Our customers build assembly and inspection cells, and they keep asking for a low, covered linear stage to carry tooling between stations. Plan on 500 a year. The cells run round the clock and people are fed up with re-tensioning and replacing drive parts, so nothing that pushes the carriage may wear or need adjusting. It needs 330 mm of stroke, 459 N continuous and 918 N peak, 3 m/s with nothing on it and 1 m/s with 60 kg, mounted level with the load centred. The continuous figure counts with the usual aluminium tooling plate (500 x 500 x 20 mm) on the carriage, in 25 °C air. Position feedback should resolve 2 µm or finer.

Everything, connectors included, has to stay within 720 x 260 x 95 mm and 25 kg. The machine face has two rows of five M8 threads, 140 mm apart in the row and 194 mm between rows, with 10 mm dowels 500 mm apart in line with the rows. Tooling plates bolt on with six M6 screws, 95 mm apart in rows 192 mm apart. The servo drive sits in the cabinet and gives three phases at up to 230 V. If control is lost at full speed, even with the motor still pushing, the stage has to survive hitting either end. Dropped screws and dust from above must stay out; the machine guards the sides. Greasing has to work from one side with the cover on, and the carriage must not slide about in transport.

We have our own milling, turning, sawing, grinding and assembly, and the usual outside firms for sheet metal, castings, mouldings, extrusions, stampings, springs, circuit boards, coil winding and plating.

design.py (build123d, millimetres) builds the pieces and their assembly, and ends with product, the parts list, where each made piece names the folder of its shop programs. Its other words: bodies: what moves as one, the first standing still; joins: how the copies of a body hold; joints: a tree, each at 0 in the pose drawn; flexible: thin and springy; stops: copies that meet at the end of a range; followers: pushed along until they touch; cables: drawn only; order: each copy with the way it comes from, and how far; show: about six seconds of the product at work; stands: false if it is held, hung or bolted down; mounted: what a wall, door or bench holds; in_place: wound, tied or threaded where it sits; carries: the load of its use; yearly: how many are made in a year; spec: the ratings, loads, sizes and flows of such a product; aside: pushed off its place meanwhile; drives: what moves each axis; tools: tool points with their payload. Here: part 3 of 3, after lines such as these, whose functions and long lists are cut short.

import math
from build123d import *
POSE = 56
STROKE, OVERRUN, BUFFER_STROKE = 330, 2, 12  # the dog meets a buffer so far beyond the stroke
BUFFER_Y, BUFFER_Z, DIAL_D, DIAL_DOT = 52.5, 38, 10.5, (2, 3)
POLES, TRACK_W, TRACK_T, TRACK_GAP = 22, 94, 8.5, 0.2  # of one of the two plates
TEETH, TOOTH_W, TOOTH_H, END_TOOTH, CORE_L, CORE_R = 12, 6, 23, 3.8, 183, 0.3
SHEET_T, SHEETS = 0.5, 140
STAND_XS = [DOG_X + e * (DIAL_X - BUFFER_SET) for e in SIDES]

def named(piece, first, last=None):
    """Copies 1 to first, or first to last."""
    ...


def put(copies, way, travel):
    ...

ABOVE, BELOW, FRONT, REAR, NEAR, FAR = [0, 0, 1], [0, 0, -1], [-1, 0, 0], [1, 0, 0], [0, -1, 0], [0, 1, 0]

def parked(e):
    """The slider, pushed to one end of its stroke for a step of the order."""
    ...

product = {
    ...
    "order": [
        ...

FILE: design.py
        *[{"group": f"coil {k}", "steps": [{"put": [f"Bobbin-{k}"]}, {"put": [f"Winding-{k}"], "in_place": "wound"}]} for k in range(1, TEETH + 1)],
        {"group": "coil unit", "steps": [
            {"put": ["Lamination-1"]}, *[put([copy], FAR, 10) for copy in named("Lamination", 2, SHEETS)],
            put(named("Core bar", 4), FAR, 80), put(["Core terminal-1"], FAR, 10), put(["Core screw-1"], FAR, 15),
            *[put([f"@coil {k}"], BELOW, 30) for k in range(1, TEETH + 1)], put(named("Slot liner", TEETH + 1), BELOW, 30), put(named("Thermistor", 3), ABOVE, 15),
            # The potting mould's plate holds the bars at the carriage's hole pattern and plugs their holes.
            {"put": ["Potting-1"], "in_place": "poured"}, put(["Motor header-1", "Motor plug-1"], FRONT, 190)]},
        {"group": "hall module", "steps": [
            {"put": ["Hall board-1"]}, put(["Sensor header-1", "Sensor plug-1"], ABOVE, 15), put(["Thermistor header-1", "Thermistor plug-1"], ABOVE, 15),
            put(["Hall holder-1"], ABOVE, 20), put(named("Hall screw", 2), BELOW, 15)]},
        {"group": "greasing", "steps": [{"put": ["Manifold-1"]}, put(named("Grease nipple", 4), FAR, 15), put(named("Manifold elbow", 4), BELOW, 15)]},
        {"group": "encoder", "steps": [{"put": ["Encoder bracket-1"]}, put(["Read head-1"], NEAR, 20), put(named("Head screw", 2), FAR, 25)]},
        {"group": "slider", "steps": [
            {"put": ["Carriage-1"]}, put(named("Coil dowel", 2), BELOW, 20),
            put(["Stop dog-1"], BELOW, 20), put(named("Dog screw", 2), ABOVE, 35), put(["Switch flag-1"], FAR, 10), put(named("Flag screw", 2), FAR, 15),
            put(["@coil unit"], BELOW, 50), put(named("Coil screw", 8), ABOVE, 30),
            put(["Toothed washer-2"], BELOW, 45), put(["Earth terminal-2"], BELOW, 45), put(["Earth screw-2"], BELOW, 45),
            put(["Clamp seat-1"], BELOW, 45), put(named("Seat screw", 2), ABOVE, 30),
            put(["@hall module"], BELOW, 45), put(named("Holder screw", 2), ABOVE, 30),
            put(["End strip-1"], FRONT, 30), put(named("Strip screw", 4), FRONT, 30), put(["End strip-2"], REAR, 30), put(named("Strip screw", 5, 8), REAR, 30)]},
        # With no magnets there yet, the slider is lowered onto the blocks, and its shoulder is clamped to the near ones. Run to each end, it aligns the far rail.
        put(["@slider"], ABOVE, 70), put(named("Block screw", 16), ABOVE, 30),
        put(named("Rail screw", 11, 15), ABOVE, 30) | parked(1), put(named("Rail screw", 16, 20), ABOVE, 30) | parked(-1),
        # Each track goes in while the coil stands over the other half of the bed.
        *[step for k, e in ((1, 1), (2, -1)) for step in (
            {"group": f"track {k}", "steps": [{"put": [f"Track plate-{k}"]}, put(named("Magnet", (k - 1) * POLES + 1, k * POLES), ABOVE, 15)]},
            put([f"@track {k}"], ABOVE, 70) | parked(e), put(named("Track screw", 8 * k - 7, 8 * k), ABOVE, 70) | parked(e))],
        # Only now the flat cable is laid in the trough, led up through the window, plugged in and clamped.
        put(["Cable clamp-1"], ABOVE, 70) | parked(1), put(named("Clamp screw", 2), ABOVE, 70) | parked(1),
        put(["Cable clamp-2", "Cable clamp-3", "Toothed washer-1"], ABOVE, 70), put(["Earth terminal-1"], ABOVE, 45), put([*named("Clamp screw", 3, 6), "Earth screw-1"], ABOVE, 70),
        put(["Encoder shim-1"], FAR, 20), put(["@encoder"], FAR, 40), put(named("Bracket screw", 2), FAR, 25), put(["Encoder plug-1"], REAR, 15),
        put(["Block elbow-1", "Block elbow-3"], FRONT, 25), put(["Block elbow-2", "Block elbow-4"], REAR, 25), put(["@greasing"], FAR, 25), put(named("Manifold screw", 2), FAR, 25),
        put(["Front plate-1"], FRONT, 40), put(named("Plate screw", 3), FRONT, 35),
        # The wired sockets go through the rear plate without turning, and come out again the same way.
        {"group": "rear end", "steps": [
            {"put": ["Rear plate-1"]}, put(["Power socket-1", "Power socket insert-1"], FRONT, 35), put(["Signal socket-1", "Signal socket insert-1"], FRONT, 35),
            put(["Limit socket-1"], FRONT, 30), put([*named("Socket nut", 2), "Limit socket nut-1"], REAR, 20)]},
        put(["@rear end"], REAR, 40), put([*named("Plate screw", 4, 6), "Lock screw-1"], REAR, 35),
        put(["Cover-1"], ABOVE, 20), put(named("Cover screw", 6), ABOVE, 20),
    ],
    "show": [{"move": {"X": STROKE / 2 - POSE}, "seconds": 0.8}, {"move": {"X": -STROKE / 2 - POSE}, "seconds": 1.4},
             *[{"move": {"X": k * STROKE / 4 - POSE}, "seconds": 0.5} for k in (-1, 0, 1, 2)],
             {"move": {"X": -STROKE / 2 - POSE}, "seconds": 0.9}, {"move": {"X": 0}, "seconds": 0.9}],
    "stands": False, "mounted": ["Base-1"],
    "spec": {"grams": 22500, "size": [645, 244.5, 84], "volts": 230,
             "loads": [{"on": "Carriage-1", "newtons": 3400, "way": [0, 0, -1]},  # 60 kg and the magnets' pull of 2.8 kN
                       {"on": "Buffer mount-2", "newtons": 4500, "way": [1, 0, 0], "at": [STAND_XS[1], BUFFER_Y, BUFFER_Z]}]},  # an emergency blow
}
